An operator of stocked fishing lakes lends bait boats to its anglers and repairs them itself. It needs a radio-controlled, satellite-guided bait boat with a hopper. The boat carries groundbait and a baited rig from the bank to a stored point, drops both there and comes home alone. It must hold the fishing line until the drop, and leave no wet bait sticking in the hopper.

Anglers carry the boat by hand, with bait aboard, and launch it among weed and gravel. It works in fresh water and rain, from just above freezing to 35 °C. It should float when swamped. Anglers change the battery on the bank without tools. Lake staff must be able to replace a damaged propeller with hand tools and without opening the hull; deeper repairs may go to the workshop, but must not scrap the boat's shell. The lakes already have chargers for 12.6 V lithium-ion packs.

The maker is a small model-boat workshop. It can't use hardened steel moulds, and two people do all the assembly.

| Need | Target or limit |
|---|---|
| Volume | 300 boats a year |
| Bait in one drop | 1.5 kg, 1.5 litres |
| Size, aerials folded | 850 long, 370 wide, 240 mm high at most |
| Mass with battery, no bait | 3.0 kg |
| Supply | 12.6 V at full charge |
| Running time at 150 W from the battery | 1.5 h |
| Speed, loaded | 3 m/s |
| Radio control range | 400 m |
| Drop | within 2 m of the stored point |
| Water needed to float, loaded | 100 mm |

---

**Getting wet bait out of a closed hull**

The hopper decides the layout, so I start there. Doors in the bottom are the obvious choice. But the hull is only some 80 mm deep, so 1.5 litres needs nearly 190 cm² of open well. That is more than a tenth of the waterplane, with two wet hinges and weed in the doors. I choose a tray that tips over the stern. The hull stays closed, and only one turning rod passes through the deck, well above the water.

The tray holds about 1.8 litres to its rim: 79 cm² of section by 18 cm, plus a 10 mm deep rim. It turns 114° on a 6 mm stainless rod. Open, its floor is 30° past upright and its after wall has become a chute at about 43°, so no level face is left for sticky bait to rest on. A pin on the deck passes up through the tray's front and traps the line under a wire eye, until the rising tray lifts the eye off.

The bait's centre lies about 72 mm ahead of the rod. With the tray's own weight that asks about 1.25 N m at lift-off, the worst point of the stroke. A servo in line with the rod would need no linkage, but only 40 mm remain between the washer on the rod's bush and the side skin, and a standard servo measures 42.5 mm from foot to spline tip. So it hangs below and works a 23 mm lever through a 56 mm link. At lift-off the rod's arm is 13.2 mm and the servo's 8.3 mm, a ratio of 1.6. The servo gives 0.8 N m there, of its 2.9 N m stall. Past upright the ratio falls to 0.84, but even with all the bait stuck in the tray the servo then needs no more than about 0.9 N m. Its horn yields at 1.5 N m, which is 2.4 N m at the rod at lift-off, so a jammed tray doesn't strip the gears. Shut, the tray sits on two rubber bumpers and the servo rests.

The load at the stern has a price. The 1.5 kg lies about 200 mm aft of the waterplane's middle. With some 0.95 m of lengthwise metacentric height, that turns a 5 kg boat by 0.063 rad, or nearly 4°. So the battery goes under the foredeck: by estimate the boat lies about 2° down by the bow when empty, and about 2° down by the stern when loaded.

**Shallow water, weed and one propeller**

Loaded, the boat weighs about 5 kg. Over 17 dm² of waterplane that is 29 mm of immersion, above a V bottom that averages some 34 mm up. So the water stands about 63 mm above the lowest point, and about 72 mm at the stern.

Two propellers would steer without a rudder, but they double the shaft lines and seals on a boat that is already heavy. I take one 36 mm propeller in a tunnel. Under a flat bottom with the same tip clearance it would hang 17 mm lower. A stainless cage encloses it below, ahead and at the sides, and is open astern to the rudder.

The motor is a 1000 rpm/V outrunner, coupled directly. At 0.12 N m and 9,000 rpm it gives 113 W and takes about 12.6 A, or 140 W. Lamps, sonar and control bring the total close to 150 W. A pitch of 40 mm at 150 turns a second is 6 m/s before slip, so 3 m/s allows half of it to be lost. The speed controller's 26 A limit caps torque near 0.25 N m; the coupling is good for 0.4 N m.

The 4 mm shaft runs in a bronze bush aft and a 623 ball bearing forward, which takes thrust both ways, by estimate 25 N at standstill. Behind a lip seal, the tube is filled with grease from a syringe kept aboard. One turned housing centres tube, seal, bearing and motor, because four separate mounts glued into a formed hull wouldn't line up.

About 25 W of motor heat is left in a sealed plastic hull. Openings for cooling air would let in water. Instead a bracket of pure aluminium leads the heat to two studs whose heads lie in the water. I estimate 2 K/W, or 50 K above the water, still to be tested.

The rudder blade has 12.6 cm². The full 6 m/s jet puts at most 23 N on it, less than 10 mm from the stock: under 0.25 N m, against the servo's 2.0 N m stall. The stock's tube ends about 87 mm up, above the loaded waterline, with an O-ring at its head.

**Shells without steel moulds**

At 300 a year, laid-up glass fibre takes too much of two people's time, and injection moulding needs moulds that we can't use. Hull, deck, tray and hatch are vacuum formed from 3 mm ABS, which thins to 1.8 to 2.2 mm. Forming asks for draft and rounded edges everywhere. Openings are routed and holes drilled afterwards.

The hull's edge stops under the deck's flange, inside a hanging lip. A screwed rim with a gasket would open faster, but on thin formed edges it needs dozens of screws and leaks between them. I run in polyurethane sealant, 6.5 mm high round 1.9 m of edge, about 120 cm² of bond. For an overhaul it is cut with a knife, and both shells are used again.

Servo mounts, motor bed and battery guides are printed in solid ABS, which bonds to the shells and needs no tooling. The battery's cradle is laser-cut ABS sheet. Levers are cut from 5052 plate, links from brass, and the guard from 304 sheet. Shaft, rod and rudder stock are 304 bar. The carrying handle is a bent bar of 6063, with a strip below the deck to spread its pull.

**Battery, leads and aerials**

1.5 h at 150 W is 225 Wh. A three-cell lithium-ion pack of 24 Ah holds 266 Wh, weighs 1.05 kg and charges to 12.6 V. It drops between four guides below a hatch with one captive thumb screw, and is held by a strap. Every live XT connector is female, so on the power board the battery's lead fits only the fused inlet. The main switch works a transistor that cuts all drives.

Autopilot, sonar and controller are bought units on two shelves beside the pack. The satellite receiver and compass sit in the bow, over 100 mm from the power leads, whose current would disturb the compass. Two radio aerials lie at right angles under the plastic foredeck, so one always faces the bank. Two foam blocks give 1.3 kg of lift; I estimate the flooded boat's weight in water at 1.0 kg without bait.

**Putting it together, and taking it apart**

Guard inserts, steering mount and motor bed are bonded into the hull. The shaft line is built on the bench, laid in, bolted to its studs and potted where it passes the hull. Propeller, guard and steering follow, then cradle, floats and electrics. The deck gets its tray drive, lamps and switches separately. It is laid on, and its five plugs are joined through the hatchway. Only after every drive and lamp has been tried is the seam filled, with the boat upside down. Tray, battery, hatch and whip aerial come last.

On the bank, four screws release the guard and one nut the propeller. With the rudder hard over, the hub then screws off its shaft with about 4 mm to spare.

**Check against the brief**

- Volume: nothing needs a hardened mould; whether two people can assemble 300 a year is to be tested.
- Bait: met; 1.8 litres, and 2.4 N m at the rod against 1.25. Clean emptying is to be tested.
- Size: met; 762 mm over the tray's rim, which overhangs the stern by 10 mm, 330 wide, 216 high.
- Mass: missed. My estimates add up to 3.45 kg against 3.0, and 1.05 kg is battery. Four cells in parallel instead of five would leave 213 Wh, short of the 225 Wh that the running time needs. Three would bring the boat to about 3.03 kg, still just over, and leave 160 Wh, or 1.07 h. So before release the operator must choose between 3.45 kg and the shorter run; the model still has five cells in parallel.
- Supply: met, 12.6 V.
- Running time: 1.8 h at 150 W from the pack's full capacity, so met in mild weather with a fresh pack. It falls short once cold and age together take 16%; near freezing the pack gives less, and that is to be tested before the number of cells is settled.
- Drop within 2 m: not shown. A satellite receiver without correction data commonly scatters by about 2 m, and the stored point carries the same error. A receiver that takes corrections must be considered before release; the model has none yet.
- Speed, range, the run home alone, running in weed, hold on the line, tightness in rain, and the motor's temperature on a 35 °C day: to be tested.
- Carrying with bait aboard: not shown. About 49 N hangs on the handle and its 142 by 12 mm strip; how far the 1.9 mm deck bends there must be worked out.
- Water depth: about 72 mm by estimate; to be tested.
- Floating when swamped: to be tested; the margin is thin, and bait must wash out. If it stays in the tray, its weight in water has to be covered by more foam.
- Battery change without tools, and propeller change from outside: met.
- Deeper repairs: the shells survive, but a failed servo or motor means cutting and refilling the seam. That is the price of a rim without screws.

One more weak spot: the rudder's foot is only 1 mm above the guard's sole, so soft ground can reach it, and so can gravel. Before release the blade must be cut shorter, or trimmed slightly and the 1.2 mm thick sole carried aft beneath it; neither is in the model yet.

design.py (build123d, millimetres) builds the pieces and their assembly, and ends with product, the parts list, where each made piece names the folder of its shop programs. Its other words: bodies: what moves as one, the first standing still; joins: how the copies of a body hold; joints: a tree, each at 0 in the pose drawn; holds_by: the pair that keeps a setting, or hand, or load; stops: copies that meet at the end of a range; loops: pins that close a linkage; cables: drawn only; order: each copy with the way it comes from, and how far; show: about six seconds of the product at work; comes_out: pulls right out; in_place: wound, tied or threaded where it sits; yearly: how many are made in a year; spec: the ratings, loads, sizes and flows of such a product; drives: what moves each axis; tools: tool points with their payload; balances: it walks, flies, swims or balances. Part 1 of 4:

FILE: design.py
"""GPS bait boat with a rear-tipping hopper tray. x to starboard, y forward from the stern lip, z up from the guard's sole."""

from functools import cache
from math import acos, atan2, cos, degrees, radians, sin, sqrt, tan

from build123d import *


FORMED_SHEET = 3  # the four shells are drawn from 3 mm ABS; their walls are what forming leaves of it
PILOT_D, M3_CLOSE, M3_CLEAR, M4_CLEAR, NYLON_WASHER, BOND_LINE = 2.3, 3.2, 3.4, 4.5, 0.8, 0.1
CORD, GLAND_DEPTH, GLAND_WIDTH = 1.5, 1.2, 2  # O-rings and their seats
RING_FREE, RING_FITTED = 0.6, 0.5  # flat sealing rings
FOAM = 5  # sponge seal and pads
SLIP = 0.2  # play of a bonded seat in plastic

# Deck. Outlines are starboard halves, stern to bow: (x, y, corner radius); side views run bow to stern: (y, z, radius)
DECK_WALL = 1.9
LIP_PLAN = [(163.5, 0, 11), (165.5, 230, 2200), (150.5, 478, 480), (91, 634, 600), (0, 786, 36)]
LIP_Z, FLARE_Z, FLANGE_Z = 100, 103, 112
LIP_IN, SIDE_IN, STERN_IN, FLARE_DRAFT = 2.6, 11.5, 9, 30
SIDE_DRAFT, STERN_DRAFT, STEP_DRAFT, WELL_DRAFT = 10, 4.5, 14, 5
EDGE_R, COVE_R, BLEND_R, CORNER_R = 4, 2, 1.5, 7
KNEE_Y, KNEE_Z, FORE_FALL = 282, 182, 6.6  # where the level after deck meets the falling foredeck
NOSE_Y, NOSE_FALL = 530, 9  # ahead of the hatch it falls faster
SHOULDER_TOP, SHOULDER_CREASE = (41, 179), (11, 151)
LEDGE_SIDE = [(800, 114, 0), (360, 138, 1500), (143, 134, 10), (50, 190, 0)]
STEP_LEVEL = 160  # the height at which the steps' outlines are given
TOP_STEP_PLAN = [(220, 14, 0), (113.5, 123, 8), (107, 436, 7), (44, 507, 12), (13, 692, 9)]
MID_STEP_PLAN = [(127, 84, 0), (115, 466, 7), (60, 546, 12), (18, 702, 14)]
MID_STEP_SIDE = [(760, 117, 0), (310, 162, 900), (40, 159, 0)]
WELL_HALF, WELL_LEVEL, WELL_FRONT = 93.5, 140, 205
WELL_SIDE = [(230, 162, 0), (52, 141, 120), (-10, 116, 0)]
GROOVE_HALF, GROOVE_END, GROOVE_DEPTH = 6, 140, 8
PIN_BOSS_HALF, PIN_BOSS_Y, PIN_BOSS_Z = 5.5, 193, 174
HOOD_R, HOOD_X, HOOD_Y, HOOD_Z = 8.5, 77, 485, 154
NOSE_HOOD_Y, NOSE_HOOD_Z = 624, 145
PAD_HEIGHT = 3
SPINE_PAD_PLAN = [(11, 540, 5), (25, 594, 10), (11, 676, 5)]
DIMPLE_X, DIMPLE_Y, DIMPLE_D, DIMPLE_DEPTH, DIMPLE_DRAFT = 121, 31, 21, 1.2, 59
COAMING_IN, COAMING_Z = 4.5, 6.4
OPENING_IN, OPENING_AFT, OPENING_R = 17, 33, 8

# Hull
HULL_WALL = 1.8
HULL_DRAFT, CHINE_R = 7.4, 4
HULL_TOP, HULL_IN = FLANGE_Z - DECK_WALL - BOND_LINE, 5.5  # its edge stops on the deck's flange, and is bonded inside the lip all round
KEEL_Z, PLANK_HALF, DEADRISE = 27, 46, 6.5
BILGE_Z = KEEL_Z + HULL_WALL
STRAKE_X, STRAKE_R, STRAKE_DEPTH = (51, 110), 13, 1.6
CHINE_STRIPS = [(100, 5), (128, 13)]  # where each starts, and the angle that it turns down by
VEE_START, RUN_END, BOW_LENGTH, STEM_RISE, BOW_DEADRISE = 200, 420, 280, 46, 24  # the bow's underside
TUNNEL_R, TUNNEL_TOP = 27, 40.5
TUNNEL_RISE = 2  # its roof climbs toward the propeller

# Tray, in its own frame: the rod's axis is x, and the rim is level
TRAY_WALL = 1.8
ROD_Y, ROD_Z, ROD_D = 22.5, 143.2, 6
TRAY_TILT, TRAY_OPEN = -3.5, 114
RIM_HALF, RIM_AFT, RIM_FRONT, RIM_Z, RIM_DEPTH, RIM_DRAFT = 108, -36.5, 197.5, 65.2, 10, 18
BIN_HALF, BIN_AFT, BIN_FRONT, BIN_DRAFT, BIN_AFT_DRAFT = 95, -25, 178.5, 6, 23
FLOOR_SLOPE, HEEL_ANGLE, HEEL_WIDTH = 9.9, 45, 14.2
RIM_STEP, RIM_STEP_IN = 2, 3.5
RIB_X, RIB_WIDTH, RIB_HEIGHT, RIB_END = 47, 5, 1.2, 174
MID_RIB_TOP, MID_RIB_FOOT, MID_RIB_HEIGHT = 15, 9, 3
NOTCH_DEPTH, NOTCH_R, NOTCH_FLARE = 7, 2.5, 30
TRAY_BOSS_HALF, TRAY_BOSS_Y, TRAY_BOSS_Z = 6.8, 165.5, 44.2

# Line retainer: the pin stands on the deck, and the eye lifts off it with the tray
LINE_PIN_D, LINE_PIN_LENGTH, LINE_PIN_OUT, LINE_PIN_Y, LINE_PIN_LEAN = 2, 30, 20, 197, 13
LINE_HOLE_D, LINE_HOLE_Y = 5, 171.3  # clears the pin by 1 all round
EYE_WIRE, EYE_X, EYE_Y, EYE_LEAN, EYE_STAND = 1.5, 3.5, 167.8, 12, 0.5
EYE_FLARE, EYE_ARM, EYE_LOOP = (70, 2.3), 5, (160, 3.2)  # a bend's angle and radius, the straight, and the bend into the top bar
EYE_FOOT, EYE_CLINCH_R = 3, 1

# Hatch, in the foredeck's frame
HATCH_WALL = 2.2
HATCH_PLAN = [(98, 6, 0), (38, 234, 0)]
HATCH_FOOT, HATCH_STEP, HATCH_TOP = 1, 12, 20.5
SKIRT_IN, SKIRT_DRAFT, SKIRT_FLARE, CROWN_IN = 4, 10, 35, 14
KNOB_Y, KNOB_D, KNOB_HEIGHT, KNOB_WASHER = 26, 6, 4, 0.5
KNOB_SCREW, KNOB_THREAD, KNOB_NECK = 20, 6, 2.2  # a captive screw
POST_FOOT_D, POST_TOP_D, POST_BORE, POST_BORE_DEPTH = 9, 6.4, 6, 7.5
GASKET_OUTER, GASKET_INNER = 8, 13
HINGE_Y, HINGE_Z, HINGE_R, HINGE_BASE, HATCH_OPEN = 241, 10.5, 3.5, 4.5, 174  # open, it lies on the forward lamp's hood
KNUCKLE_WIDTH, HINGE_WIDTH, HINGE_PLAY, HINGE_PIN_D = 20, 32, 0.3, 3

# Deck fittings
HANDLE_Y, HANDLE_CENTRES, HANDLE_HEIGHT, HANDLE_R = 269, 128, 31, 15  # 128 mm furniture centres
HANDLE_THICK, HANDLE_WIDE, HANDLE_EDGE, HANDLE_TAP = 6, 16, 1.5, 10
PLATE, STRIP_END, STRIP_WIDTH = 2, 7, 12  # aluminium, brass and ABS plate; the handle's backing strip
SWITCH_X, SWITCH_Y, SWITCH_D, SWITCH_BEZEL = 86, 266, 16, 18
SWITCH_DEPTH, SWITCH_TRAVEL = 22, 1.5
STERN_LENS_D, STERN_LAMP_D, LAMP_DEPTH = 12, 8, 10
LAMP_D, LAMP_RISE, LAMP_UP = 6, 5, 1.5
BOW_LAMP_Y, BOW_LAMP_Z = 690, 94
ANTENNA_X, ANTENNA_Y, KNUCKLE_Z, ANTENNA_FOLD = 136, 263, 37, 82
WHIP_D, WHIP_LENGTH, WHIP_SEAM, TONGUE_R, TONGUE_WIDTH = 12, 174, 4.5, 3.5, 4
SMA_D, SMA_HOLE = 6.35, 6.5  # SMA bulkhead socket, 1/4-36 UNS

# Standard-size servo, from its output axis and the underside of its lugs
SERVO_LENGTH, SERVO_WIDTH, SERVO_AXIS, SERVO_BELOW, SERVO_ABOVE, SERVO_LUG = 40, 20, 10, 27, 10, 2.5
SERVO_MIDDLE = SERVO_LENGTH / 2 - SERVO_AXIS
SERVO_HOLES = [(SERVO_MIDDLE + along, across) for along in (-24, 24) for across in (-5, 5)]  # 48 x 10
SPLINE_D, SPLINE_TOP, HORN_R, HORN_TOP, HORN_SEAT = 5.9, 15.5, 15, 18.5, 16.8  # 25-tooth spline
SAVER_R, SAVER_D = 21, 18  # the tray servo's horn, which gives way under overload
LEAD_NOTCH = (3, 5)  # lets the servo's lead through its window
LINK_CENTRES, LINK_WIDTH, LINK_EYE, LINK_HOLE = 56, 5, 9, 4.1
LEVER_THICK, LEVER_WIDTH, LEVER_NECK_R = 6, 8, 2

# Tray drive, inside the port shoulder; x sizes are taken from the centreline
BUSH_FLANGE, BUSH_FLANGE_D, BUSH_X = 2.5, 17, 93
BUSH_D, BUSH_END, BUSH_BORE, GLAND_WASHER, BRACKET_X, BRACKET_THICK = 11, 102.9, 6.1, 1.6, 101, 6.4
BUSH_PAD_SIDE = [(15, 118, 2), (42, 128, 3), (42, 155, 4), (22, 155, 2), (15, 149, 2)]
BRACKET_AFT, BRACKET_RIB, BRACKET_RIB_DEPTH = 16, 4, 18  # the rib's depth counts from the bracket's outer face
SERVO_PLATE_SIDE = [(BRACKET_AFT, 72, 3), (77, 72, 3), (77, 101, 3), (42, 128, 0), (BRACKET_AFT, 121, 0)]
BLOCK_SIDE, BLOCK_X, BLOCK_BORE = [(15, 132, 2), (33, 135, 2), (33, 153, 3), (20, 153, 2), (15, 149, 2)], 105, 6.3  # the starboard bearing
TRAY_SERVO_Y, TRAY_SERVO_Z, TRAY_SERVO_X = 39, 86, BRACKET_X - BRACKET_THICK - SERVO_LUG
LEVER_X, LEVER_ARM, LEVER_SHUT, LEVER_HUB, CROSS_PIN_D = TRAY_SERVO_X + HORN_TOP - LEVER_THICK, 23, -60, 14, 2.5
ROD_PORT, ROD_STARBOARD, ROD_HOLE = LEVER_X + LEVER_THICK + 2, BLOCK_X - 2.5, 3.1
SADDLE_WIDTH, SADDLE_WEB, SADDLE_HEEL, SADDLE_LAND, SADDLE_TOE, SADDLE_TIP, SADDLE_BELLY = 8, 1, 4, 2, 30, 1.8, 4.5  # between the rod and the tray
REST_X, REST_Y, REST_D, REST_HEIGHT = 70, 155, 8, 1.5  # rubber bumpers that carry the shut tray
HEEL_OUT = ROD_D / 2 + SADDLE_WEB
ROD_FLAT, ROD_FLAT_WIDTH, ACCESS_D = 0.3, 8, 7.5  # seats for the nuts; the hole that the rod goes in by

# Rudder
RUDDER_Y, RUDDER_SWING, BLADE_THICK, BLADE_AFT, BLADE_FOOT = 52, 35, 1.5, 26, 1
BLADE_FRONT, BLADE_TOP, STOCK_D, STOCK_FOOT, FLAT_DEPTH = 12, 34.5, 4, 8, 0.5
PLATFORM_Z, PLATFORM_THICK, PLATFORM_HALF, LEG_THICK, BEAM_DEPTH = 75, 5, 14, 8, 8.5
STEERING_Y, TILLER_Z, TILLER_HUB = RUDDER_Y + LINK_CENTRES, PLATFORM_Z + HORN_TOP - LEVER_THICK, 12
RUDDER_TUBE_D, RUNNING_BORE, RUDDER_BOSS_D, RUDDER_BOSS_FOOT = 6, 4.1, 11, 20
RUDDER_TUBE_FOOT, RUDDER_TUBE_TOP, RUDDER_TUBE_HEAD = BLADE_TOP + 0.5, TILLER_Z - NYLON_WASHER, 10

# Shaft line, measured forward from the propeller's middle
SHAFT_RISE, PROP_Y, PROP_Z, TUNNEL_WALL = 9, 92, 23.5, 70
PROP_D, PROP_PITCH, PROP_HUB = 36, 40, 14
SHAFT_D, SHAFT_AFT, SHAFT_FRONT, SHAFT_THREAD, SHAFT_FLAT = 4, -14, 150, 24, 7
TUBE_D, TUBE_BORE, TUBE_HOLE, TUBE_AFT, TUBE_FRONT = 8, 7, 8.5, 11.5, 120
SEAT_D, SEAT_LENGTH, COLLAR = TUBE_BORE - 0.25, 8, 1.5  # the bronze bush
STRUT_AT, STRUT_LENGTH, STRUT_WALL, STRUT_SPREAD, STRUT_FOOT = 15, 16, 1.8, 35, 13
NIPPLE_AT, NIPPLE_D, NIPPLE_SPIGOT, NIPPLE_BORE, NIPPLE_LENGTH = 124, 4, 3, 1.5, 10
NIPPLE_SUNK, NIPPLE_NECK, NIPPLE_COLLAR, NIPPLE_BARB = 2.5, 3.2, 2.5, 7.5
NOSE_AT, NOSE_D, BODY_AT, BODY_D, BODY_FLATS, GREASE_D, CHAMBER_D = 110, 12, 130, 25, 15, 6.5, 20.2  # the drive housing
SEAL_AT, SEAL_D, SEAL_WIDTH = 132, 8, 3  # shaft seal 4 x 8 x 3, in a seat reamed H8
SEAL_LEAD, SEAL_LEAD_ANGLE, REAM_STOCK, REAM_SHORT = 0.6, 20, 0.2, 0.5  # the seat's lead-in; what the reamer takes, and leaves at the floor
SEAL_RING_AT, SEAL_RING_BORE, SEAL_RING = SEAL_AT + SEAL_WIDTH, 7, 1  # holds the seal against the grease's pressure, and bears on the outer ring only
BEARING_AT, BEARING_BORE, BEARING_D, BEARING_WIDTH = SEAL_RING_AT + SEAL_RING, 3, 10, 4  # ball bearing 623
THRUST_SHIM, CONE_D, CONE_LENGTH = 0.5, 3.4, 1.2  # the cone starts well inside the seal's free lip
SHOULDER_AT = BEARING_AT - THRUST_SHIM
CHAMBER_AT, KEEPER_R, KEEPER_SCREW, SHAFT_SPACER = BEARING_AT + BEARING_WIDTH, 7.1, 5, 2.5  # two screw heads keep the bearing in
COUPLING_AT, COUPLING_D, COUPLING_LENGTH, COUPLING_SCREW = CHAMBER_AT + SHAFT_SPACER, 12, 18.5, 3.5
COUPLING_ENDS = [(BEARING_BORE, COUPLING_SCREW), (SHAFT_D, COUPLING_LENGTH - COUPLING_SCREW)]  # each bore, and its set screw's place
MOTOR_AT, MOTOR_D, MOTOR_LENGTH, MOTOR_SHAFT = 164, 35, 36, 12
MOTOR_FLANGE, MOTOR_FLANGE_D, MOTOR_RIM, PILOT_PLAY = 3, 38, 2, 0.1
MOTOR_HOLES = [(12.5, 0), (-12.5, 0), (0, 9.5), (0, -9.5)]  # M3 at 25 and 19, the 35 mm motors' standard
BED_HALF, BED_THICK, BED_WALL, BED_PLAY, SET_SCREW_TURN = 13, 2, 2, 0.2, 60
POT_AT, POT_LENGTH, POT_HALF, POT_TOP, POT_HEEL = TUNNEL_WALL + HULL_WALL, 10, 6.5, 7, 1.5  # the well of resin round the tube

# Motor bracket: it carries the motor's flange on two studs whose heads lie in the water, and takes its heat there at about 2 K/W
FORK_ANGLE, FORK_BEND_R, FORK_HALF, FORK_TIP_HALF, FORK_GAP = 90 + SHAFT_RISE, 2, 30, 18, BODY_FLATS / 2 + 0.2
FORK_TOP, FORK_HEEL, FORK_HOLE = 7, 10, 6.5  # above the motor's screws; behind the studs; play for the shaft line's scatter
STUD_X, STUD_Y, STUD_D, STUD_LENGTH, STUD_HOLE, STUD_PROUD = 19, 238, 5, 9, 14, 0.4
STUD_HEAD_D, STUD_HEAD, STUD_RELIEF_D, STUD_RELIEF, STUD_WASHER = 28, 1.5, 3.8, 1.6, 1
STUD_BOSS = BOND_LINE + HULL_WALL + STUD_PROUD

# Motor hood: it keeps leads and fingers off the bell, and is open at both ends to the air
COWL_AT, COWL_LENGTH, COWL_R, COWL_WALL, COWL_FOOT = MOTOR_AT + 7.5, 33, 21, 1.2, 6
COWL_VENTS, COWL_VENT, COWL_DRAIN_R = 5, (28, 4), 12

# Propeller guard
GUARD_THICK, GUARD_BEND_R, GUARD_ANGLE, GUARD_SOLE, GUARD_HALF, GUARD_LENGTH = 1.2, 1.5, 65, 15.5, 40, 34
RAMP_ANGLE, RAMP_HALF, SIDE_REACH, SIDE_TIP, GUARD_TAB = 23, 25, 69, 3, 11
GUARD_SLOT, GUARD_PITCH, GUARD_BORDER, GUARD_LAND = 5, 7, 2.2, 4.6  # the land lies between a slot and a bend
GUARD_SCREW_X, GUARD_INSERT_D, GUARD_INSERT_LENGTH, GUARD_INSERT_TAP = 34.5, 5, 8, 6.5
GUARD_SCREWS = [(side * GUARD_SCREW_X, STEERING_Y + along) for side in (1, -1) for along, across in SERVO_HOLES if across > 0]

# Battery bay and electrics
BATTERY_SIZE, BATTERY_Y, BATTERY_PLAY = (66, 108, 72), 376, 0.5
BATTERY_TOP = BILGE_Z + FOAM + BATTERY_SIZE[2]
CRADLE_TOP, FRAME_HALF, TAB_Z, TAB_HEIGHT, TAB_PLAY, LIMBER = 50, 94, 40, 8, 0.2, 4
FRAME_WINDOW, FRAME_WINDOW_X, SIDE_WINDOW, SIDE_WINDOW_Y = (20, 10), (17, 52), (32, 10), 30
CRADLE_HALF, CRADLE_END = BATTERY_SIZE[0] / 2 + BATTERY_PLAY + PLATE, BATTERY_SIZE[1] / 2 + BATTERY_PLAY
GUIDE_HEIGHT, GUIDE_FLARE, GUIDE_LENGTH, GUIDE_WALL, GUIDE_FOOT, GUIDE_RIM = 12, 20, 20, 2.4, 4.5, 5.6
STRAP_WIDTH, STRAP_THICK, STRAP_Z = 16, 1.2, 31
PAD_SIZE, PAD_Y, BATTERY_SOCKET_Y = (60, 20), 36, -32
SHELF_IN, SHELF_OUT, SHELF_AFT, SHELF_FRONT, SHELF_Z, SHELF_WINDOW = 34, 108, -80, 58, CRADLE_TOP + PLATE, (36, 36)
BOARD_SIZE, BOARD_X, BOARD_Y, SPACER = (64, 80, 1.6), 74, 386, 4
BOARD_HOLES = [(x, y) for x in (-28, 28) for y in (-36, 36)]
CONNECTORS = {"XT60": (15.5, 8.1, 10, 12), "XT30": (10.2, 5.2, 7, 7), "servo": (9.4, 4.2, 7, 8), "GH6": (10.8, 4.2, 4.2, 2),  # length, width, socket's height, plug's
              "MR60": (22, 8, 9, 10), "PH2": (5.9, 4.5, 6, 2), "SMB": (6.4, 6.4, 6, 9),
              **{f"XH{pins}": (2.4 + 2.5 * pins, 5.75, 7, 2) for pins in (2, 3, 4, 6)}}
POWER_PINS, SOCKET_WALL, SOCKET_FLOOR = {"XT60": (7.2, 4.5), "XT30": (5, 2.7)}, 0.8, 2  # pitch and hole
SOCKETS = {"battery lead": ("XT60", (-13, 30), 180), "speed controller": ("XT60", (-13, -30), 180), "regulator": ("XT30", (12, -32), 0), "autopilot": ("XH3", (11, 34), 0),
           "bow lamps": ("XH2", (26, 25), 90), "sonar": ("XH4", (26, 9), 90), "deck": ("XH6", (26, -12), 90)}
AUTOPILOT_PORTS = {"6 V": ("XT30", (12, -16)), "board": ("XH3", (12, 16)), "throttle": ("servo", (2, -16)), "rudder servo": ("servo", (2, 0)),
                   "tray servo": ("servo", (-12, -14)), "receiver": ("servo", (-12, 0)), "GPS": ("GH6", (-12, 14))}
PORTS = {"autopilot": AUTOPILOT_PORTS, "speed controller": {"motor": ("MR60", (0, -17))}, "sonar": {"transducer": ("PH2", (6, 16)), "antenna": ("SMB", (-13, -14))}}
OUTLETS = ("battery", "speed controller", "regulator")  # each live side is a female XT with sunk contacts, and takes a male plug
UNITS = {"speed controller": ((-58, 320), (26, 48, 12)), "regulator": ((-94, 320), (18, 42, 9)),
         "autopilot": ((64, 336), (40, 50, 14)), "sonar": ((64, 386), (40, 44, 14))}  # place on the shelves, and size
RECEIVER_X, RECEIVER_Y, RECEIVER_SIZE, AERIAL_SIZE = 86, 104, (22, 36, 10), (6, 30, 1)  # under the foredeck, 110 above the water
AERIAL_PLACES = [((7, 46), 0), ((-6, -32), 90)]  # from the receiver; at right angles, so that one always faces the bank
GPS_Y, GPS_SIZE, GPS_PLATE = 32, (32, 32, 10), (56, 36)
TRANSDUCER_Y, TRANSDUCER_D, TRANSDUCER_HEIGHT = 451, 30, 14
SYRINGE_X, SYRINGE_Y, SYRINGE_D, SYRINGE_LENGTH, SYRINGE_NOZZLE = 100, 328, 17, 80, 10
CLIP_WALL, CLIP_FOOT, CLIP_WIDTH, CLIP_BARB, CLIP_Y = 1.4, 2.5, 10, 0.5, (10, 60)
FLOAT_SIZE, FLOAT_X, FLOAT_Y = (85, 130, 62), 54, 155
TIE_X, TIE_Y, TIE_BASE, TIE_WALL, TIE_LOOP = 80, (112, 185), 12, 1.2, (9, 4)
CROSS_TIE, DROP_TIE, BILGE_TIE_X, BILGE_TIE_Y = (22, 228), (56, 250), 37, (190, 272)  # leads cross the boat close under the deck, and pass the motor on the bilge


def slope(angle):
    return tan(radians(angle))


def rise(a, b):
    """The angle of a line in a side view."""
    return degrees(atan2(b[1] - a[1], b[0] - a[0]))


def fore_z(y):
    return KNEE_Z - (min(y, NOSE_Y) - KNEE_Y) * slope(FORE_FALL) - max(y - NOSE_Y, 0) * slope(NOSE_FALL)


def both_sides(half):
    """A whole outline, anticlockwise, from its starboard half."""
    return half + [(-x, y, r) for x, y, r in reversed(half) if x]


def moved_in(corners, insets):
    """The corner points of a polygon whose sides are moved in, each by its inset."""
    points = [Vector(u, v) for u, v, _ in corners]
    ways = [(b - a).normalized() for a, b in zip(points, points[1:] + points[:1])]
    return [p + (ways[k] * insets[k - 1] - ways[k - 1] * insets[k]) / ways[k - 1].cross(ways[k]).Z for k, p in enumerate(points)]


def corner_runs(points, corners, shrink):
    """For each corner the point itself, or the start, middle and end of its arc. Outside radii lose shrink, inside radii gain it."""
    runs = []
    for k, (point, (_, _, r)) in enumerate(zip(points, corners)):
        before, after = (point - points[k - 1]).normalized(), (points[(k + 1) % len(points)] - point).normalized()
        radius, half = r - shrink * (1 if before.cross(after).Z > 0 else -1), radians(before.get_angle(after)) / 2
        runs.append([point - before * radius * tan(half), point + (after - before).normalized() * radius * (1 / cos(half) - 1), point + after * radius * tan(half)] if r else [point])
    return runs


def ring(runs):
    arcs = [Edge.make_three_point_arc(*run) for run in runs if len(run) > 1]
    return Wire(arcs + [Edge.make_line(runs[k - 1][-1], run[0]) for k, run in enumerate(runs)])


def outline(corners, inset=0.0):
    """The face inside the anticlockwise polygon (u, v, radius), its sides moved in by inset and its corners rounded."""
    face = Face(ring(corner_runs(moved_in(corners, [inset] * len(corners)), corners, inset)))
    return face if face.normal_at().Z > 0 else -face


def on_slope(x, y, a, b):
    """A place on the face whose side view runs from a forward to b."""
    return Location((x, y, a[1] + (y - a[0]) * slope(rise(a, b))), (rise(a, b), 0, 0))


def on_wall(side, run, y, z, level, inset, draft):
    """A place on a straight run of the side, z pointing out."""
    a, b = (Vector(side * x, v) for x, v, _ in LIP_PLAN[run:run + 2])
    out = (b - a).cross(Vector(0, 0, side)).normalized()
    spot = a + (b - a) * (y - a.Y) / (b.Y - a.Y) - out * (inset + (z - level) * slope(draft)) + Vector(0, 0, z)
    return Plane(spot, x_dir=b - a, z_dir=out + Vector(0, 0, slope(draft))).location


def on_shaft(along, up=0.0):
    """The side view of a point beside the shaft line."""
    spot = (SHAFT_LINE * Pos(0, -up, along)).position
    return spot.Y, spot.Z


def hull_inset(z):
    return HULL_IN + (HULL_TOP - z) * slope(HULL_DRAFT)


def linkage(servo, lever, arm, horn_arm, side):
    """Where horn, link and the link's two screws lie when the link joins the lever to the servo's horn."""
    lever_pin = lever * Pos(arm, 0, LEVER_THICK)
    gap = (servo.inverse() * lever_pin).position - Vector(0, 0, HORN_TOP)
    swing = degrees(acos((horn_arm**2 + gap.length**2 - LINK_CENTRES**2) / (2 * horn_arm * gap.length)))
    horn = servo * Rot(0, 0, degrees(atan2(gap.Y, gap.X)) + side * swing)
    horn_pin = horn * Pos(horn_arm, 0, HORN_TOP)
    link = Plane(lever_pin.position, x_dir=horn_pin.position - lever_pin.position, z_dir=servo.z_axis.direction).offset(NYLON_WASHER).location
    return horn, link, lever_pin, horn_pin


# Places
SIDES = (1, -1)
FLIP = Rot(180, 0, 0)
FOREDECK = Location((0, KNEE_Y, KNEE_Z), (-FORE_FALL, 0, 0))
NOSE = Location((0, NOSE_Y, fore_z(NOSE_Y)), (-NOSE_FALL, 0, 0))
HANDLE_PLACE = on_slope(0, HANDLE_Y, SHOULDER_TOP, (KNEE_Y, KNEE_Z))
HANDLE_FEET = [HANDLE_PLACE * Pos(side * HANDLE_CENTRES / 2, 0, 0) for side in SIDES]
SWITCHES = [on_slope(side * SWITCH_X, SWITCH_Y, SHOULDER_TOP, (KNEE_Y, KNEE_Z)) for side in SIDES]
DIMPLES = [on_slope(side * DIMPLE_X, DIMPLE_Y, SHOULDER_CREASE, SHOULDER_TOP) * Pos(0, 0, -DIMPLE_DEPTH) for side in SIDES]
HEADLAMPS = [Location(at, (LAMP_RISE - 90, 0, 0)) * Pos(0, -LAMP_UP, 0) for at in ((HOOD_X, HOOD_Y, HOOD_Z), (-HOOD_X, HOOD_Y, HOOD_Z), (0, NOSE_HOOD_Y, NOSE_HOOD_Z))]
BOW_LAMPS = [on_wall(side, 3, BOW_LAMP_Y, BOW_LAMP_Z, HULL_TOP, HULL_IN, -HULL_DRAFT) for side in SIDES]
ANTENNA = on_slope(ANTENNA_X, ANTENNA_Y, LEDGE_SIDE[2], LEDGE_SIDE[1])
ACCESS = on_wall(-1, 0, ROD_Y, ROD_Z, FLANGE_Z, SIDE_IN, SIDE_DRAFT)
LINE_PIN = Location((0, LINE_PIN_Y, PIN_BOSS_Z), (LINE_PIN_LEAN, 0, 0))
CATCH = FOREDECK * Pos(0, KNOB_Y, COAMING_Z)
HINGE = FOREDECK * Pos(0, HINGE_Y, HINGE_Z) * Rot(0, -90, 0)
GPS_PLACE = NOSE * Pos(0, GPS_Y, -DECK_WALL) * FLIP
TRAY_PLACE = Location((0, ROD_Y, ROD_Z), (TRAY_TILT, 0, 0))
HEEL = Plane(Location((0, 0, 0), (-HEEL_ANGLE, 0, 0))).offset(HEEL_OUT)  # the tray's flat that is screwed to the rod
EYE = Location((0, EYE_Y, TRAY_BOSS_Z + TRAY_WALL), (EYE_LEAN, 0, 0))
ROD_PLACE = TRAY_PLACE * Rot(180 - HEEL_ANGLE, 0, 0)
SADDLE_HOLE = Pos(0, 0, SADDLE_WIDTH / 2) * Rot(-90, HEEL_ANGLE, 0) * Pos(0, 0, HEEL_OUT)
BUSHES = [Location((side * BUSH_X, ROD_Y, ROD_Z), (0, side * 90, 0)) for side in SIDES]
LEVER = Plane((-LEVER_X, ROD_Y, ROD_Z), x_dir=Vector(0, 1, 0).rotate(Axis.X, LEVER_SHUT), z_dir=(-1, 0, 0)).location
CROSS_PIN = ROD_PLACE * Pos(-LEVER_X - LEVER_THICK / 2, 0, -LEVER_HUB / 2) * FLIP
TILLER = Pos(0, RUDDER_Y, TILLER_Z)
TRAY_SERVO = Plane((-TRAY_SERVO_X, TRAY_SERVO_Y, TRAY_SERVO_Z), x_dir=(0, 1, 0), z_dir=(-1, 0, 0)).location
RUDDER_SERVO = Location((0, STEERING_Y, PLATFORM_Z), (0, 0, 90))
TRAY_HORN, TRAY_LINK, *TRAY_PINS = linkage(TRAY_SERVO, LEVER, LEVER_ARM, SAVER_R, -1)
RUDDER_HORN, RUDDER_LINK, *RUDDER_PINS = linkage(RUDDER_SERVO, TILLER, HORN_R, HORN_R, 1)
SHAFT_LINE = Location((0, PROP_Y, PROP_Z), (SHAFT_RISE - 90, 0, 0))  # z runs forward, y points down
UPWARD = Rot(90, 0, 0)
ROTOR = SHAFT_LINE * Rot(0, 0, SET_SCREW_TURN)  # the flats and set screws face the housing's starboard window, above the motor's screw
MOTOR = SHAFT_LINE * Pos(0, 0, MOTOR_AT)
FORK = Pos(0, STUD_Y, BILGE_Z + STUD_PROUD)
STUDS = [FORK * Pos(side * STUD_X, 0, 0) for side in SIDES]
KEEPERS = [Pos(0, side * KEEPER_R, CHAMBER_AT) for side in SIDES]
NIPPLE = SHAFT_LINE * Pos(0, -NOSE_D / 2, NIPPLE_AT) * UPWARD
TUNNEL = Location((0, 0, TUNNEL_TOP - TUNNEL_R), (TUNNEL_RISE - 90, 0, 90))
RUDDER_ROOF = TUNNEL_TOP + RUDDER_Y * slope(TUNNEL_RISE)
BOARD = Pos(-BOARD_X, BOARD_Y, SHELF_Z + SPACER)
BATTERY = Pos(0, BATTERY_Y, BILGE_Z + FOAM)
BATTERY_SOCKET = Location((0, BATTERY_SOCKET_Y, BATTERY_SIZE[2]), 180)
RECEIVER = FOREDECK * Pos(RECEIVER_X, RECEIVER_Y, -DECK_WALL) * FLIP
AERIALS = [RECEIVER * Location((*at, 0), turn) for at, turn in AERIAL_PLACES]
ON_SHELF = {name: Pos(*at, SHELF_Z) for name, (at, _) in UNITS.items()}
PLUGS = {name: (kind, BOARD * Location((*at, BOARD_SIZE[2] + CONNECTORS[kind][2]), turn)) for name, (kind, at, turn) in SOCKETS.items()}
PLUGS |= {name: (kind, ON_SHELF[unit] * Location((*at, UNITS[unit][1][2]), 90 * (unit == "autopilot"))) for unit, ports in PORTS.items() for name, (kind, at) in ports.items()}
PLUGS["battery"] = ("XT60", BATTERY * BATTERY_SOCKET)
TIES = {side: [on_slope(side * TIE_X, y, WELL_SIDE[1], WELL_SIDE[0]) * Pos(0, 0, -DECK_WALL) * FLIP for y in TIE_Y] for side in SIDES}
CROSS_TIES, DROP_TIES = ({side: on_slope(side * x, y, SHOULDER_TOP, (KNEE_Y, KNEE_Z)) * Pos(0, 0, -DECK_WALL) * Rot(180, 0, turn) for side in SIDES} for (x, y), turn in ((CROSS_TIE, -90), (DROP_TIE, 0)))
DECK_TIES = [*TIES[1], *TIES[-1], *CROSS_TIES.values(), *DROP_TIES.values()]
BILGE_TIES = [Location((BILGE_TIE_X, y, BILGE_Z), 180) for y in BILGE_TIE_Y]
SYRINGE = Location((SYRINGE_X, SYRINGE_Y, SHELF_Z + CLIP_FOOT + SYRINGE_D / 2), (-90, 0, 0))

# Holes drilled after forming: the place, with z toward the drill, and the diameter
DECK_HOLES = ([(place * FLIP, d + SLIP) for place, d in zip(BUSHES, (BLOCK_BORE, BUSH_D))] + [(place, STERN_LAMP_D + 0.1) for place in DIMPLES]
              + [(place, LAMP_D + 0.1) for place in HEADLAMPS] + [(place, SWITCH_D + 0.2) for place in SWITCHES] + [(place, M4_CLEAR) for place in HANDLE_FEET]
              + [(ANTENNA, SMA_HOLE), (ACCESS, ACCESS_D), (LINE_PIN, LINE_PIN_D + 0.1), (CATCH, M3_CLEAR)])
HULL_HOLES = ([(Pos(x, y, KEEL_Z) * FLIP, GUARD_INSERT_D + BOND_LINE) for x, y in GUARD_SCREWS] + [(place, LAMP_D + 0.1) for place in BOW_LAMPS]
              + [(SHAFT_LINE * Pos(0, 0, TUNNEL_WALL) * FLIP, TUBE_HOLE), (Pos(0, RUDDER_Y, RUDDER_ROOF) * FLIP, RUDDER_TUBE_D + SLIP)]
              + [(Pos(side * STUD_X, STUD_Y, KEEL_Z) * FLIP, STUD_HOLE) for side in SIDES])
TRAY_HOLES = ([(HEEL.location * Pos(side * RIB_X, 0, 0) * FLIP, M3_CLEAR) for side in SIDES] + [(EYE * Pos(side * EYE_X, 0, 0), EYE_WIRE + 0.1) for side in SIDES]
              + [(Pos(0, LINE_HOLE_Y, TRAY_BOSS_Z + TRAY_WALL), LINE_HOLE_D)])
HATCH_HOLES = [(Pos(0, KNOB_Y, HATCH_TOP), M3_CLEAR)]
HOLE_REACH = 4


def section(*points):
    """Half of a round piece's section, as (radius, z), to revolve about z."""
    return Face(Wire.make_polygon([(r, 0, z) for r, z in points]))


def drafted(corners, level, low, high, draft, inset=0.0, t=0.0):
    """A prism from low to high through corners at level, inset there and leaning in by draft (one size, or one for each side). t moves its walls in."""
    drafts, insets = (v if isinstance(v, list) else [v] * len(corners) for v in (draft, inset))
    foot, top = (corner_runs([p + Vector(0, 0, z) for p in moved_in(corners, [i + t / cos(radians(a)) + (z - level) * slope(a) for i, a in zip(insets, drafts)])], corners, t) for z in (low, high))
    flats = [Face(Wire.make_polygon([foot[k - 1][-1], foot[k][0], top[k][0], top[k - 1][-1]])) for k in range(len(corners))]
    rounds = [Face.extrude(Edge.make_three_point_arc(*a), b[0] - a[0]) for a, b in zip(foot, top) if len(a) > 1]
    return Solid(Shell([Face(ring(foot)), Face(ring(top)), *flats, *rounds]))


def under(side, inset=0.0, half=250):
    """All that lies below a side view."""
    corners = [(side[-1][0] - 1, side[-1][1] - 300, 0), (side[0][0] + 1, side[0][1] - 300, 0), *side]
    return Solid.extrude(Plane.YZ.offset(-half) * outline(corners, inset), (2 * half, 0, 0))


def creases(solid, outside=True):
    """The sharp edges of a solid: its ridges, or its valleys."""
    found = []
    faces_at = {}
    for face in solid.faces():
        for edge in face.edges():
            faces_at.setdefault(edge, []).append((face, edge))
    for edge, pair in faces_at.items():
        if len(pair) == 2:
            spot = edge.position_at(0.5)
            first, second = (face.normal_at(spot) for face, _ in pair)
            along = pair[0][1].tangent_at(0.5)
            if first.get_angle(second) > 7 and (first.cross(second).dot(along) > 0) == outside:
                found.append(edge)
    return ShapeList(found)


def soften(solid, radius, where=lambda spot: True, outside=True):
    """Rounds the ridges, or the valleys, whose middle meets the condition."""
    return solid.fillet(radius, [e for e in creases(solid, outside) if where(e.position_at(0.5))])


def drill(holes, reach=HOLE_REACH):
    """Cuts holes through the wall of the piece that is being built."""
    add([place * Solid.make_cylinder(d / 2, 2 * reach, Plane.XY.offset(-reach)) for place, d in holes], mode=Mode.SUBTRACT)


def hatch_outline(radius):
    return both_sides([(x, y, radius) for x, y, _ in HATCH_PLAN])


def hood(y, z, length, fall, t):
    """A headlamp's hood: a round-backed ridge that runs aft into the deck from a front face at y."""
    r, lean, depth = HOOD_R - t, radians(8), 20
    with BuildPart() as part:
        with BuildSketch(Plane.XZ.offset(-8)):
            with BuildLine():
                ThreePointArc((r * cos(lean), r * sin(lean)), (0, r), (-r * cos(lean), r * sin(lean)))
                foot = r / cos(lean) + depth * tan(lean)
                Polyline((-r * cos(lean), r * sin(lean)), (-foot, -depth), (foot, -depth), (r * cos(lean), r * sin(lean)))
            make_face()
        extrude(amount=length + 8)
        face = Plane((0, 0, 0), z_dir=(0, cos(radians(LAMP_RISE + fall)), sin(radians(LAMP_RISE + fall))))
        split(bisect_by=face.offset(-t), keep=Keep.BOTTOM)
    return Location((0, y, z), (-fall, 0, 0)) * soften(part.solids()[0], 3 - t, lambda p: p.Y > -8 and p.Z > 1 - depth)


def well_z(y):
    """The height of the well's floor, on its straight runs."""
    (y0, z0, _), (y1, z1, _) = WELL_SIDE[:2] if y > WELL_SIDE[1][0] else WELL_SIDE[1:]
    return z0 + (z1 - z0) * (y - y0) / (y1 - y0)


def deck_lip(t):
    """The flange and the lip that hangs from it, as one slab."""
    corners = [(x, y, r - LIP_IN) for x, y, r in both_sides(LIP_PLAN)]
    return soften(drafted(corners, FLANGE_Z - t, FLARE_Z - 2, FLANGE_Z - t, WELL_DRAFT, LIP_IN, t), 3.5 - t, lambda p: p.Z > FLANGE_Z - t - 1)


@cache
def deck_body(t=0.0):
    """The deck as one solid, its skin moved in by t: 0 is the outside, the wall thickness is the forming tool."""
    plan, edge, cove = both_sides(LIP_PLAN), EDGE_R - t, COVE_R + t
    sides = len(plan) - 1
    # Shoulders and top step, with the side ledges and the tray well cut out of them
    walls = [(x, y, max(r - SIDE_IN, CORNER_R)) for x, y, r in plan]
    block = drafted(walls, FLANGE_Z, FLANGE_Z - 6, 190, [SIDE_DRAFT] * sides + [STERN_DRAFT], [SIDE_IN] * sides + [STERN_IN], t)
    facet_end = tuple(2 * b - a for a, b in zip(SHOULDER_TOP, SHOULDER_CREASE))
    block &= under([(830, fore_z(704), 0), (704, fore_z(704), 0), (NOSE_Y, fore_z(NOSE_Y), 100), (KNEE_Y, KNEE_Z, 60), (*SHOULDER_TOP, 14), (*facet_end, 0)], t)
    recess = Solid.make_box(380, 730, 90, Plane((-190, 64, 105))) - under(LEDGE_SIDE, t) - drafted(both_sides(TOP_STEP_PLAN), STEP_LEVEL, 104, 185, STEP_DRAFT, t=t)
    block = soften(block - recess, edge, lambda p: p.Z > FLANGE_Z)
    well = drafted(both_sides([(WELL_HALF, -30, 0), (WELL_HALF, WELL_FRONT, CORNER_R)]), WELL_LEVEL, 105, 195, -WELL_DRAFT, t=-t) - under(WELL_SIDE, t)
    block -= soften(well, cove, lambda p: p.Y > -10 and p.Z < 170)
    block = soften(block, edge - 0.5, lambda p: p.Z > FLANGE_Z and abs(p.X) < WELL_HALF + 6 and p.Y < WELL_FRONT + 6)
    groove = drafted(both_sides([(GROOVE_HALF, -30, 0), (GROOVE_HALF, GROOVE_END, 4)]), 130, 108, 170, -WELL_DRAFT, t=-t) - under(WELL_SIDE, t + GROOVE_DEPTH)
    block = soften(block - groove, 3 - t, lambda p: p.Z > FLANGE_Z and abs(p.X) < 20 and p.Y < GROOVE_END + 10 and p.Z > well_z(p.Y) - t - GROOVE_DEPTH + 2)
    floor_r = DIMPLE_D / 2 - DIMPLE_DEPTH * slope(DIMPLE_DRAFT) + t * slope(45 - DIMPLE_DRAFT / 2)
    block -= [place * Solid.make_cone(floor_r, floor_r + 2 * slope(DIMPLE_DRAFT), 2, Plane.XY.offset(-t)) for place in DIMPLES]
    # Flange, lip and its flared edge
    flare = drafted(plan, LIP_Z, LIP_Z - bool(t), FLARE_Z + 3, FLARE_DRAFT, t=t)
    block = soften(block + deck_lip(t), cove, lambda p: abs(p.Z - FLANGE_Z + t) < 0.01, outside=False) + flare
    # Middle step, spine pad, lamp hoods and the line pin's boss, each blended into what it stands on, and the hatch coaming
    step = drafted(both_sides(MID_STEP_PLAN), STEP_LEVEL, 110, 168, STEP_DRAFT, t=t) & under(MID_STEP_SIDE, t)
    step = soften(step, 3.2 - t, lambda p: p.Z > 115 and p.Y > 120)
    block += [step - Solid.make_box(200, 150, 90, Plane((-100, 70, 100)))]
    pad = soften(drafted(both_sides([(x, y - NOSE_Y, r) for x, y, r in SPINE_PAD_PLAN]), 0, -5, PAD_HEIGHT - t, 20, t=t), 3 - t, lambda p: p.Z > 0)
    coaming = soften(drafted(hatch_outline(9), 0, -5, COAMING_Z - t, STEP_DRAFT, COAMING_IN, t), 3 - t, lambda p: p.Z > 2)
    boss = drafted(both_sides([(PIN_BOSS_HALF, PIN_BOSS_Y, 3.5), (PIN_BOSS_HALF, 225, 0)]), PIN_BOSS_Z, 150, PIN_BOSS_Z - t, WELL_DRAFT, t=t)
    block += [NOSE * pad, soften(boss, 3 - t, lambda p: p.Z > PIN_BOSS_Z - t - 1 and p.Y < 215)]
    block += [hood(NOSE_HOOD_Y, NOSE_HOOD_Z, 75, -1, t), *[Pos(side * HOOD_X, 0, 0) * hood(HOOD_Y, HOOD_Z, 60, 0, t) for side in SIDES]]
    block = soften(block, BLEND_R + t, lambda p: p.Z > FLANGE_Z and p.Y > (80 if abs(p.X) > WELL_HALF else GROOVE_END + 5), outside=False)
    return block + FOREDECK * coaming


def ramp(run, blend):
    """0 before the knee, run after it, and a smooth blend between."""
    return max(run, 0) if abs(run) >= blend else (run + blend) ** 2 / (4 * blend)


def bottom_z(x, y):
    """The outside of the bottom: a keel plank, V panels that steepen toward the bow, and chine strips that turn down a little."""
    vee, taper = (u * u * (3 - 2 * u) for u in (min(max((y - start) / (RUN_END + BOW_LENGTH - start), 0), 1) for start in (VEE_START, RUN_END)))
    panels = slope(DEADRISE + vee * (BOW_DEADRISE - DEADRISE)) * ramp(abs(x) - PLANK_HALF * (1 - 0.9 * taper), 6)
    strips = sum(slope(turn) * ramp(abs(x) - start, 6) for start, turn in CHINE_STRIPS)
    return KEEL_Z + STEM_RISE * (max(y - RUN_END, 0) / BOW_LENGTH) ** 3 + panels - strips


def strake(x, t):
    """A low round bead along the straight run of the bottom. Its forward end"""
    axis, transom = bottom_z(x, 0) - STRAKE_DEPTH + STRAKE_R, hull_inset(bottom_z(x, 0)) + 0.5
    with BuildPart() as part:
        with BuildSketch(Plane.XZ):
            add(outline([(0, t, 0), (STRAKE_R - t, t, 2.5 - t), (STRAKE_R - t, VEE_START - t, STRAKE_R - t - 1), (0, VEE_START - t, 0)]))
        revolve(axis=Axis.Z)
    return Location((x, transom, axis), (-90, 0, -90)) * part.solids()[0]


def tunnel(radius):
    return TUNNEL * Solid.make_cylinder(radius, PROP_Y + TUNNEL_WALL + 30, Plane.XY.offset(-10))


def hull_walls(t=0.0):
    return drafted([(x, y, r - HULL_IN) for x, y, r in both_sides(LIP_PLAN)], HULL_TOP, 10, HULL_TOP + 4 * bool(t), -HULL_DRAFT, HULL_IN, t)


@cache
def hull_body(t=0.0):
    """The hull as one solid, its skin moved in by t."""
    def skin(x, y):
        normal = Vector(bottom_z(x - 1, y) - bottom_z(x + 1, y), bottom_z(x, y - 1) - bottom_z(x, y + 1), 2).normalized()
        return Vector(x, y, bottom_z(x, y)) + normal * t

    bottom = Face.make_surface_from_array_of_points([[skin(x, y) for x in range(-170, 171, 5)] for y in range(-10, 771, 30)], tol=0.02)
    hull = soften(hull_walls(t) & Solid.extrude(bottom, (0, 0, 120)), CHINE_R - t, lambda p: p.Z < HULL_TOP - 1)
    arch = soften(tunnel(TUNNEL_R + t).split(Plane(SHAFT_LINE).offset(TUNNEL_WALL + t), Keep.BOTTOM), COVE_R + t, lambda p: p.Y > 100)
    hull = soften(hull - arch, 3 - t, lambda p: abs(p.X) < 35 and p.Y < PROP_Y + TUNNEL_WALL + 10 and p.Z < 60)
    return hull + [strake(side * x, t) for side in SIDES for x in STRAKE_X]


def tray_floor(y):
    """The height of the tray's underside."""
    edge = HEEL.from_local_coords((0, HEEL_WIDTH / 2, 0))
    return edge.Z + (y - edge.Y) * slope(FLOOR_SLOPE)


@cache
def tray_body(t=0.0):
    """The tray as one solid, its skin moved in by t."""
    top, ledge = RIM_Z + 4 * bool(t), RIM_Z - RIM_DEPTH
    floor = Plane((0, 0, tray_floor(0)), x_dir=(1, 0, 0), z_dir=(0, -sin(radians(FLOOR_SLOPE)), cos(radians(FLOOR_SLOPE))))
    back = Plane((0, BIN_AFT, ledge), x_dir=(1, 0, 0), z_dir=(0, cos(radians(BIN_AFT_DRAFT)), sin(radians(BIN_AFT_DRAFT))))
    tub = drafted(both_sides([(BIN_HALF, BIN_AFT, 0), (BIN_HALF, BIN_FRONT, 0)]), ledge, -20, ledge + 4, [-BIN_DRAFT] * 3 + [-BIN_AFT_DRAFT], t=t)
    tub = soften(tub.split(floor.offset(t)).split(HEEL.offset(t)), 3.5 - t, lambda p: p.Z < ledge + 3)
    # The rim's ledge goes down to the tub by a small step
    plan, upper = both_sides([(RIM_HALF, RIM_AFT, 5), (RIM_HALF, RIM_FRONT, 5)]), ledge + RIM_STEP
    rim = soften(drafted(plan, RIM_Z, upper + t, top, -RIM_DRAFT, t=t), 2.6 - t, lambda p: p.Z < upper + t + 1)
    step = soften(drafted(plan, upper, ledge + t, upper + t + 0.5, -40, (RIM_Z - upper) * slope(RIM_DRAFT) + RIM_STEP_IN, t), 2.2 - t, lambda p: p.Z < ledge + t + 0.5)
    tray = soften(tub + step + rim, 0.8 + t, outside=False)
    # Two beads run along the floor and up the back; a wide rib with a line groove rises to the notch; the boss covers the line pin
    for side in SIDES:
        tray -= Location(floor) * drafted(bar(side * RIB_X, RIB_WIDTH, 16, RIB_END), 0, -1, RIB_HEIGHT + t, 40, t=-t)
        tray -= Location(back) * drafted(bar(side * RIB_X, RIB_WIDTH, 11, 45), 0, -1, RIB_HEIGHT + t, 40, t=-t)
    rib = drafted(both_sides([(MID_RIB_TOP, -8, 0), (MID_RIB_FOOT, 62, 0)]), 0, -8, MID_RIB_HEIGHT + t, 30, t=-t)
    vee = Plane.XZ.offset(15) * outline(both_sides([(0, -2, 2.4), (16, 14, 0)]), t)
    line_groove = Solid.extrude(vee, (0, 80, 7.5))
    tray -= (Location(back) * (rib - line_groove)).split(Plane.XY.offset(ledge + t), Keep.BOTTOM)
    boss = drafted(both_sides([(TRAY_BOSS_HALF, TRAY_BOSS_Y, 3), (TRAY_BOSS_HALF, 200, 0)]), TRAY_BOSS_Z, 10, TRAY_BOSS_Z + t, BIN_DRAFT, t=-t)
    tray -= soften(boss, 2 + t, lambda p: p.Z > TRAY_BOSS_Z - 1 and p.Y < 195)
    return soften(tray, 2.4 - t, lambda p: abs(p.X) < 2 * TRAY_BOSS_HALF and p.Y > TRAY_BOSS_Y - 10 and p.Z < ledge)


def bar(x, width, y0, y1):
    return [(x - width / 2, y0, 0), (x + width / 2, y0, 0), (x + width / 2, y1, 0), (x - width / 2, y1, 0)]

@cache
def hatch_body(t=0.0):
    """The hatch as one solid, its skin moved in by t."""
    plan = hatch_outline(5)
    skirt = drafted(plan, HATCH_STEP, HATCH_FOOT, HATCH_STEP - t, SKIRT_DRAFT, SKIRT_IN, t)
    foot = drafted(plan, HATCH_FOOT, HATCH_FOOT - 2 * bool(t), HATCH_STEP - 4, SKIRT_FLARE, t=t)
    crown = drafted(plan, HATCH_TOP, HATCH_STEP - 4, HATCH_TOP - t, STEP_DRAFT, CROWN_IN, t)
    return soften(skirt, 3.2 - t, lambda p: p.Z > HATCH_STEP - t - 1) + foot + soften(crown, 3.2 - t, lambda p: p.Z > HATCH_TOP - t - 1)


# Formed shells

def opening_plan():
    """The hatchway seen from above."""
    corners = hatch_outline(OPENING_R)
    points = moved_in(corners, [OPENING_IN] * 3 + [OPENING_AFT - HATCH_PLAN[0][1]])
    return [(*tuple((FOREDECK * Pos(p.X, p.Y, COAMING_Z)).position)[:2], OPENING_R) for p in points]


def notch_outline():
    """The line notch in the tray's rim, seen from astern."""
    point = RIM_Z - NOTCH_DEPTH + NOTCH_R - NOTCH_R / sin(radians(NOTCH_FLARE))
    return both_sides([(0, point, NOTCH_R), ((RIM_Z + 4 - point) * slope(NOTCH_FLARE), RIM_Z + 4, 0)])


def make_hull():
    with BuildPart() as part:
        add(hull_body())
        add(hull_body(HULL_WALL), mode=Mode.SUBTRACT)
        drill(HULL_HOLES)
    return part.part


def make_deck():
    with BuildPart() as part:
        add(deck_body())
        add(deck_body(DECK_WALL), mode=Mode.SUBTRACT)
        with BuildSketch(Plane.XY.offset(FLANGE_Z)):
            add(outline(opening_plan()))
        extrude(amount=KNEE_Z, mode=Mode.SUBTRACT)
        drill(DECK_HOLES)
    return part.part


def make_tray():
    with BuildPart() as part:
        add(tray_body())
        add(tray_body(TRAY_WALL), mode=Mode.SUBTRACT)
        with BuildSketch(Plane.XZ.offset(-BIN_AFT)):
            add(outline(notch_outline()))
        extrude(amount=BIN_AFT - RIM_AFT + 1, mode=Mode.SUBTRACT)
        drill(TRAY_HOLES, TRAY_WALL + 0.7)
    return part.part


def make_hatch():
    with BuildPart() as part:
        add(hatch_body())
        add(hatch_body(HATCH_WALL), mode=Mode.SUBTRACT)
        drill(HATCH_HOLES)
    return part.part


# Seam

def make_deck_seal():
    """Adhesive sealant, run in between lip and hull with the boat upside down. It holds and seals the whole edge, and its 1 to 2.4 of
    thickness take up the shells' scatter. For an overhaul a knife cuts it from under the lip."""
    with BuildPart() as part:
        add(deck_lip(DECK_WALL))
        split(bisect_by=Plane.XY.offset(FLARE_Z))
        split(bisect_by=Plane.XY.offset(HULL_TOP - 0.5), keep=Keep.BOTTOM)
        add(hull_walls(), mode=Mode.SUBTRACT)
    return part.part


# Hatch fittings

def make_hinge_lug():
    with BuildPart() as part:
        with BuildSketch(Plane.YZ):
            with Locations((HINGE_Y, HINGE_Z)):
                Circle(HINGE_R)
                Rectangle(2 * HINGE_R, HINGE_Z, align=(Align.CENTER, Align.MAX))
        extrude(amount=HINGE_WIDTH / 2, both=True)
        Box(KNUCKLE_WIDTH + 2 * HINGE_PLAY, 3 * HINGE_Y, 4 * HINGE_Z, mode=Mode.SUBTRACT)
        with Locations((0, HINGE_Y - HINGE_R, 0)):
            Box(HINGE_WIDTH, 3 * HINGE_R, HINGE_BASE, align=(Align.CENTER, Align.MIN, Align.MIN))
        drill([(FOREDECK.inverse() * HINGE, HINGE_PIN_D + SLIP)], HINGE_WIDTH)
    return part.part


def make_hinge_knuckle():
    """Bonded over the hatch's nose."""
    aft, nose = HATCH_PLAN[1][1] - CROWN_IN + 4, HATCH_PLAN[1][1]
    with BuildPart() as part:
        with BuildSketch(Plane.YZ):
            add(outline([(aft, 4, 0), (nose, 4, 0), (HINGE_Y, HINGE_Z - HINGE_R, 0), (HINGE_Y, HINGE_Z + HINGE_R, 0), (aft, HATCH_STEP + 3.5, 1)]))
            with Locations((HINGE_Y, HINGE_Z)):
                Circle(HINGE_R)
        extrude(amount=KNUCKLE_WIDTH / 2, both=True)
        add(hatch_body(-BOND_LINE), mode=Mode.SUBTRACT)
        drill([(FOREDECK.inverse() * HINGE, HINGE_PIN_D + 0.3)], HINGE_WIDTH)
    return part.part


def make_hatch_post():
    """Takes the thumb screw's pull and sets the gasket's squeeze; the screw's retainer rides in its bore."""
    height = HATCH_TOP - HATCH_WALL - BOND_LINE - COAMING_Z
    with BuildPart() as part:
        revolve(section((POST_BORE / 2, 0), (POST_FOOT_D / 2, 0), (POST_FOOT_D / 2, POST_BORE_DEPTH + 1), (POST_TOP_D / 2, height), (M3_CLEAR / 2, height),
                        (M3_CLEAR / 2, POST_BORE_DEPTH), (POST_BORE / 2, POST_BORE_DEPTH)))
    return part.part


def make_catch_block():
    with BuildPart() as part:
        with BuildSketch():
            RectangleRounded(24, 11, 3)
        extrude(amount=-8)
        Hole(2, 6)  # blind, for an M3 heat-set insert
    return part.part


# Handle and line retainer

def make_handle():
    half = HANDLE_CENTRES / 2
    with BuildPart() as part:
        with BuildLine(Plane.XZ):
            FilletPolyline((-half, 0), (-half, HANDLE_HEIGHT), (half, HANDLE_HEIGHT), (half, 0), radius=HANDLE_R)
        with BuildSketch(Plane.XY.shift_origin((-half, 0, 0))):
            RectangleRounded(HANDLE_THICK, HANDLE_WIDE, HANDLE_EDGE)
        sweep()
        with Locations(*[Pos(side * half, 0, 0) * FLIP for side in SIDES]):
            CounterBoreHole(3.3 / 2, 2, HANDLE_TAP, HANDLE_TAP + 3)  # M4
    return part.part


def backing_strip_outline():
    with BuildSketch() as sketch:
        RectangleRounded(HANDLE_CENTRES + 2 * STRIP_END, STRIP_WIDTH, 3)
        with GridLocations(HANDLE_CENTRES, 0, 2, 1):
            Circle(M4_CLEAR / 2, mode=Mode.SUBTRACT)
    return sketch.face()


def make_backing_strip():
    with BuildPart() as part:
        extrude(backing_strip_outline(), PLATE)
    return part.part


def make_pin_block():
    """Fills the deck's boss from below and carries the line pin."""
    with BuildPart() as part:
        with Locations((0, PIN_BOSS_Y, PIN_BOSS_Z)):
            Box(2 * PIN_BOSS_HALF, WELL_FRONT - PIN_BOSS_Y, 13, align=(Align.CENTER, Align.MIN, Align.MAX))
        add(deck_body(DECK_WALL), mode=Mode.INTERSECT)
        drill([(LINE_PIN, LINE_PIN_D + 0.1)], LINE_PIN_LENGTH)
    return part.part


def eye_loop():
    """The wire from above its starboard leg to the start of the top bar."""
    def bend(spot, way, angle, radius):
        centre = spot + way.rotate(Axis.Z, 90 if angle > 0 else -90) * radius
        return Edge.make_three_point_arc(*[centre + (spot - centre).rotate(Axis.Z, angle * share) for share in (0, 0.5, 1)])

    flare = bend(Vector(EYE_X, EYE_STAND), Vector(0, 1), -EYE_FLARE[0], EYE_FLARE[1])
    arm = Edge.make_line(flare @ 1, flare @ 1 + flare % 1 * EYE_ARM)
    return [flare, arm, bend(arm @ 1, arm % 1, *EYE_LOOP)]


def eye_leg():
    """A leg, clinched forward under the tray's boss."""
    knee = Vector(EYE_X, -(TRAY_WALL + EYE_WIRE / 2) / cos(radians(EYE_LEAN)))
    toe = knee + Vector(0, 0, -EYE_FOOT).rotate(Axis.X, -EYE_LEAN)
    return FilletPolyline(toe, knee, (EYE_X, EYE_STAND, 0), radius=EYE_CLINCH_R).wire()


def wire_eye(leg):
    loop = eye_loop()
    half, top = [*leg.edges(), *loop], loop[-1] @ 1
    path = Wire([*half, Edge.make_line(top, (-top.X, top.Y)), *[edge.mirror(Plane.YZ) for edge in half]])
    with BuildPart() as part:
        with BuildSketch(Plane(path @ 0, z_dir=path % 0)):
            Circle(EYE_WIRE / 2)
        sweep(path=path)
    return part.part


def make_line_eye():
    return wire_eye(eye_leg())


# Tray drive

def make_tray_rod():
    with BuildPart() as part:
        with BuildSketch(Plane.YZ.offset(-ROD_PORT)):
            Circle(ROD_D / 2)
        extrude(amount=ROD_PORT + ROD_STARBOARD)
        chamfer(part.edges().filter_by(GeomType.CIRCLE), 0.5)
        with Locations(*[(side * RIB_X, 0, ROD_D / 2) for side in SIDES]):
            Box(ROD_FLAT_WIDTH, ROD_D, 2 * ROD_FLAT, mode=Mode.SUBTRACT)
            Hole(ROD_HOLE / 2)
        with Locations((-LEVER_X - LEVER_THICK / 2, 0, 0)):
            Hole(CROSS_PIN_D / 2)
    return part.part


def saddle_outline():
    """Side view about the rod's axis: a seat on the rod, a face on the tray's heel, and a toe under its floor."""
    def heel(along, out):
        return tuple(HEEL.from_local_coords((0, along, out - HEEL_OUT)))[1:]

    knee, toe = heel(HEEL_WIDTH / 2, HEEL_OUT), tray_floor(SADDLE_TOE)
    with BuildSketch() as sketch:
        add(outline([(0, 0, 0), (*heel(ROD_D / 2 + SADDLE_LAND, 0), 0), (knee[0], knee[1] - SADDLE_BELLY, 3), (SADDLE_TOE, toe - SADDLE_TIP, 0.8), (SADDLE_TOE, toe, 0.8),
                     (*knee, 3), (*heel(-SADDLE_HEEL, HEEL_OUT), 0.5), (*heel(-SADDLE_HEEL, ROD_D / 4), 0.5), (*heel(0, ROD_D / 4), 0)]))
        Circle(ROD_D / 2, mode=Mode.SUBTRACT)
    return sketch.face()


def make_rod_saddle():
    """The screw takes the rod's torque in shear, and the bonded toe works the tray by its floor both ways, so that the thin heel isn't bent"""
    with BuildPart() as part:
        extrude(saddle_outline(), SADDLE_WIDTH, dir=(0, 0, 1))
        drill([(SADDLE_HOLE, ROD_HOLE)], HEEL_OUT)
    return part.part


def make_rod_bush():
    """Cemented through deck and bracket, and greased. The O-ring goes into its open inner end after the rod, and a washer keeps it there."""
    r, bore, end, gland = BUSH_D / 2, BUSH_BORE / 2, BUSH_END - BUSH_X, ROD_D / 2 + GLAND_DEPTH
    with BuildPart() as part:
        revolve(section((bore + 0.3, -BUSH_FLANGE), (BUSH_FLANGE_D / 2 - 0.5, -BUSH_FLANGE), (BUSH_FLANGE_D / 2, 0.5 - BUSH_FLANGE), (BUSH_FLANGE_D / 2, 0), (r, 0), (r, end - 0.3),
                        (r - 0.3, end), (gland + 0.3, end), (gland, end - 0.5), (gland, end - GLAND_WIDTH), (bore, end - GLAND_WIDTH), (bore, 0.3 - BUSH_FLANGE)))
    return part.part
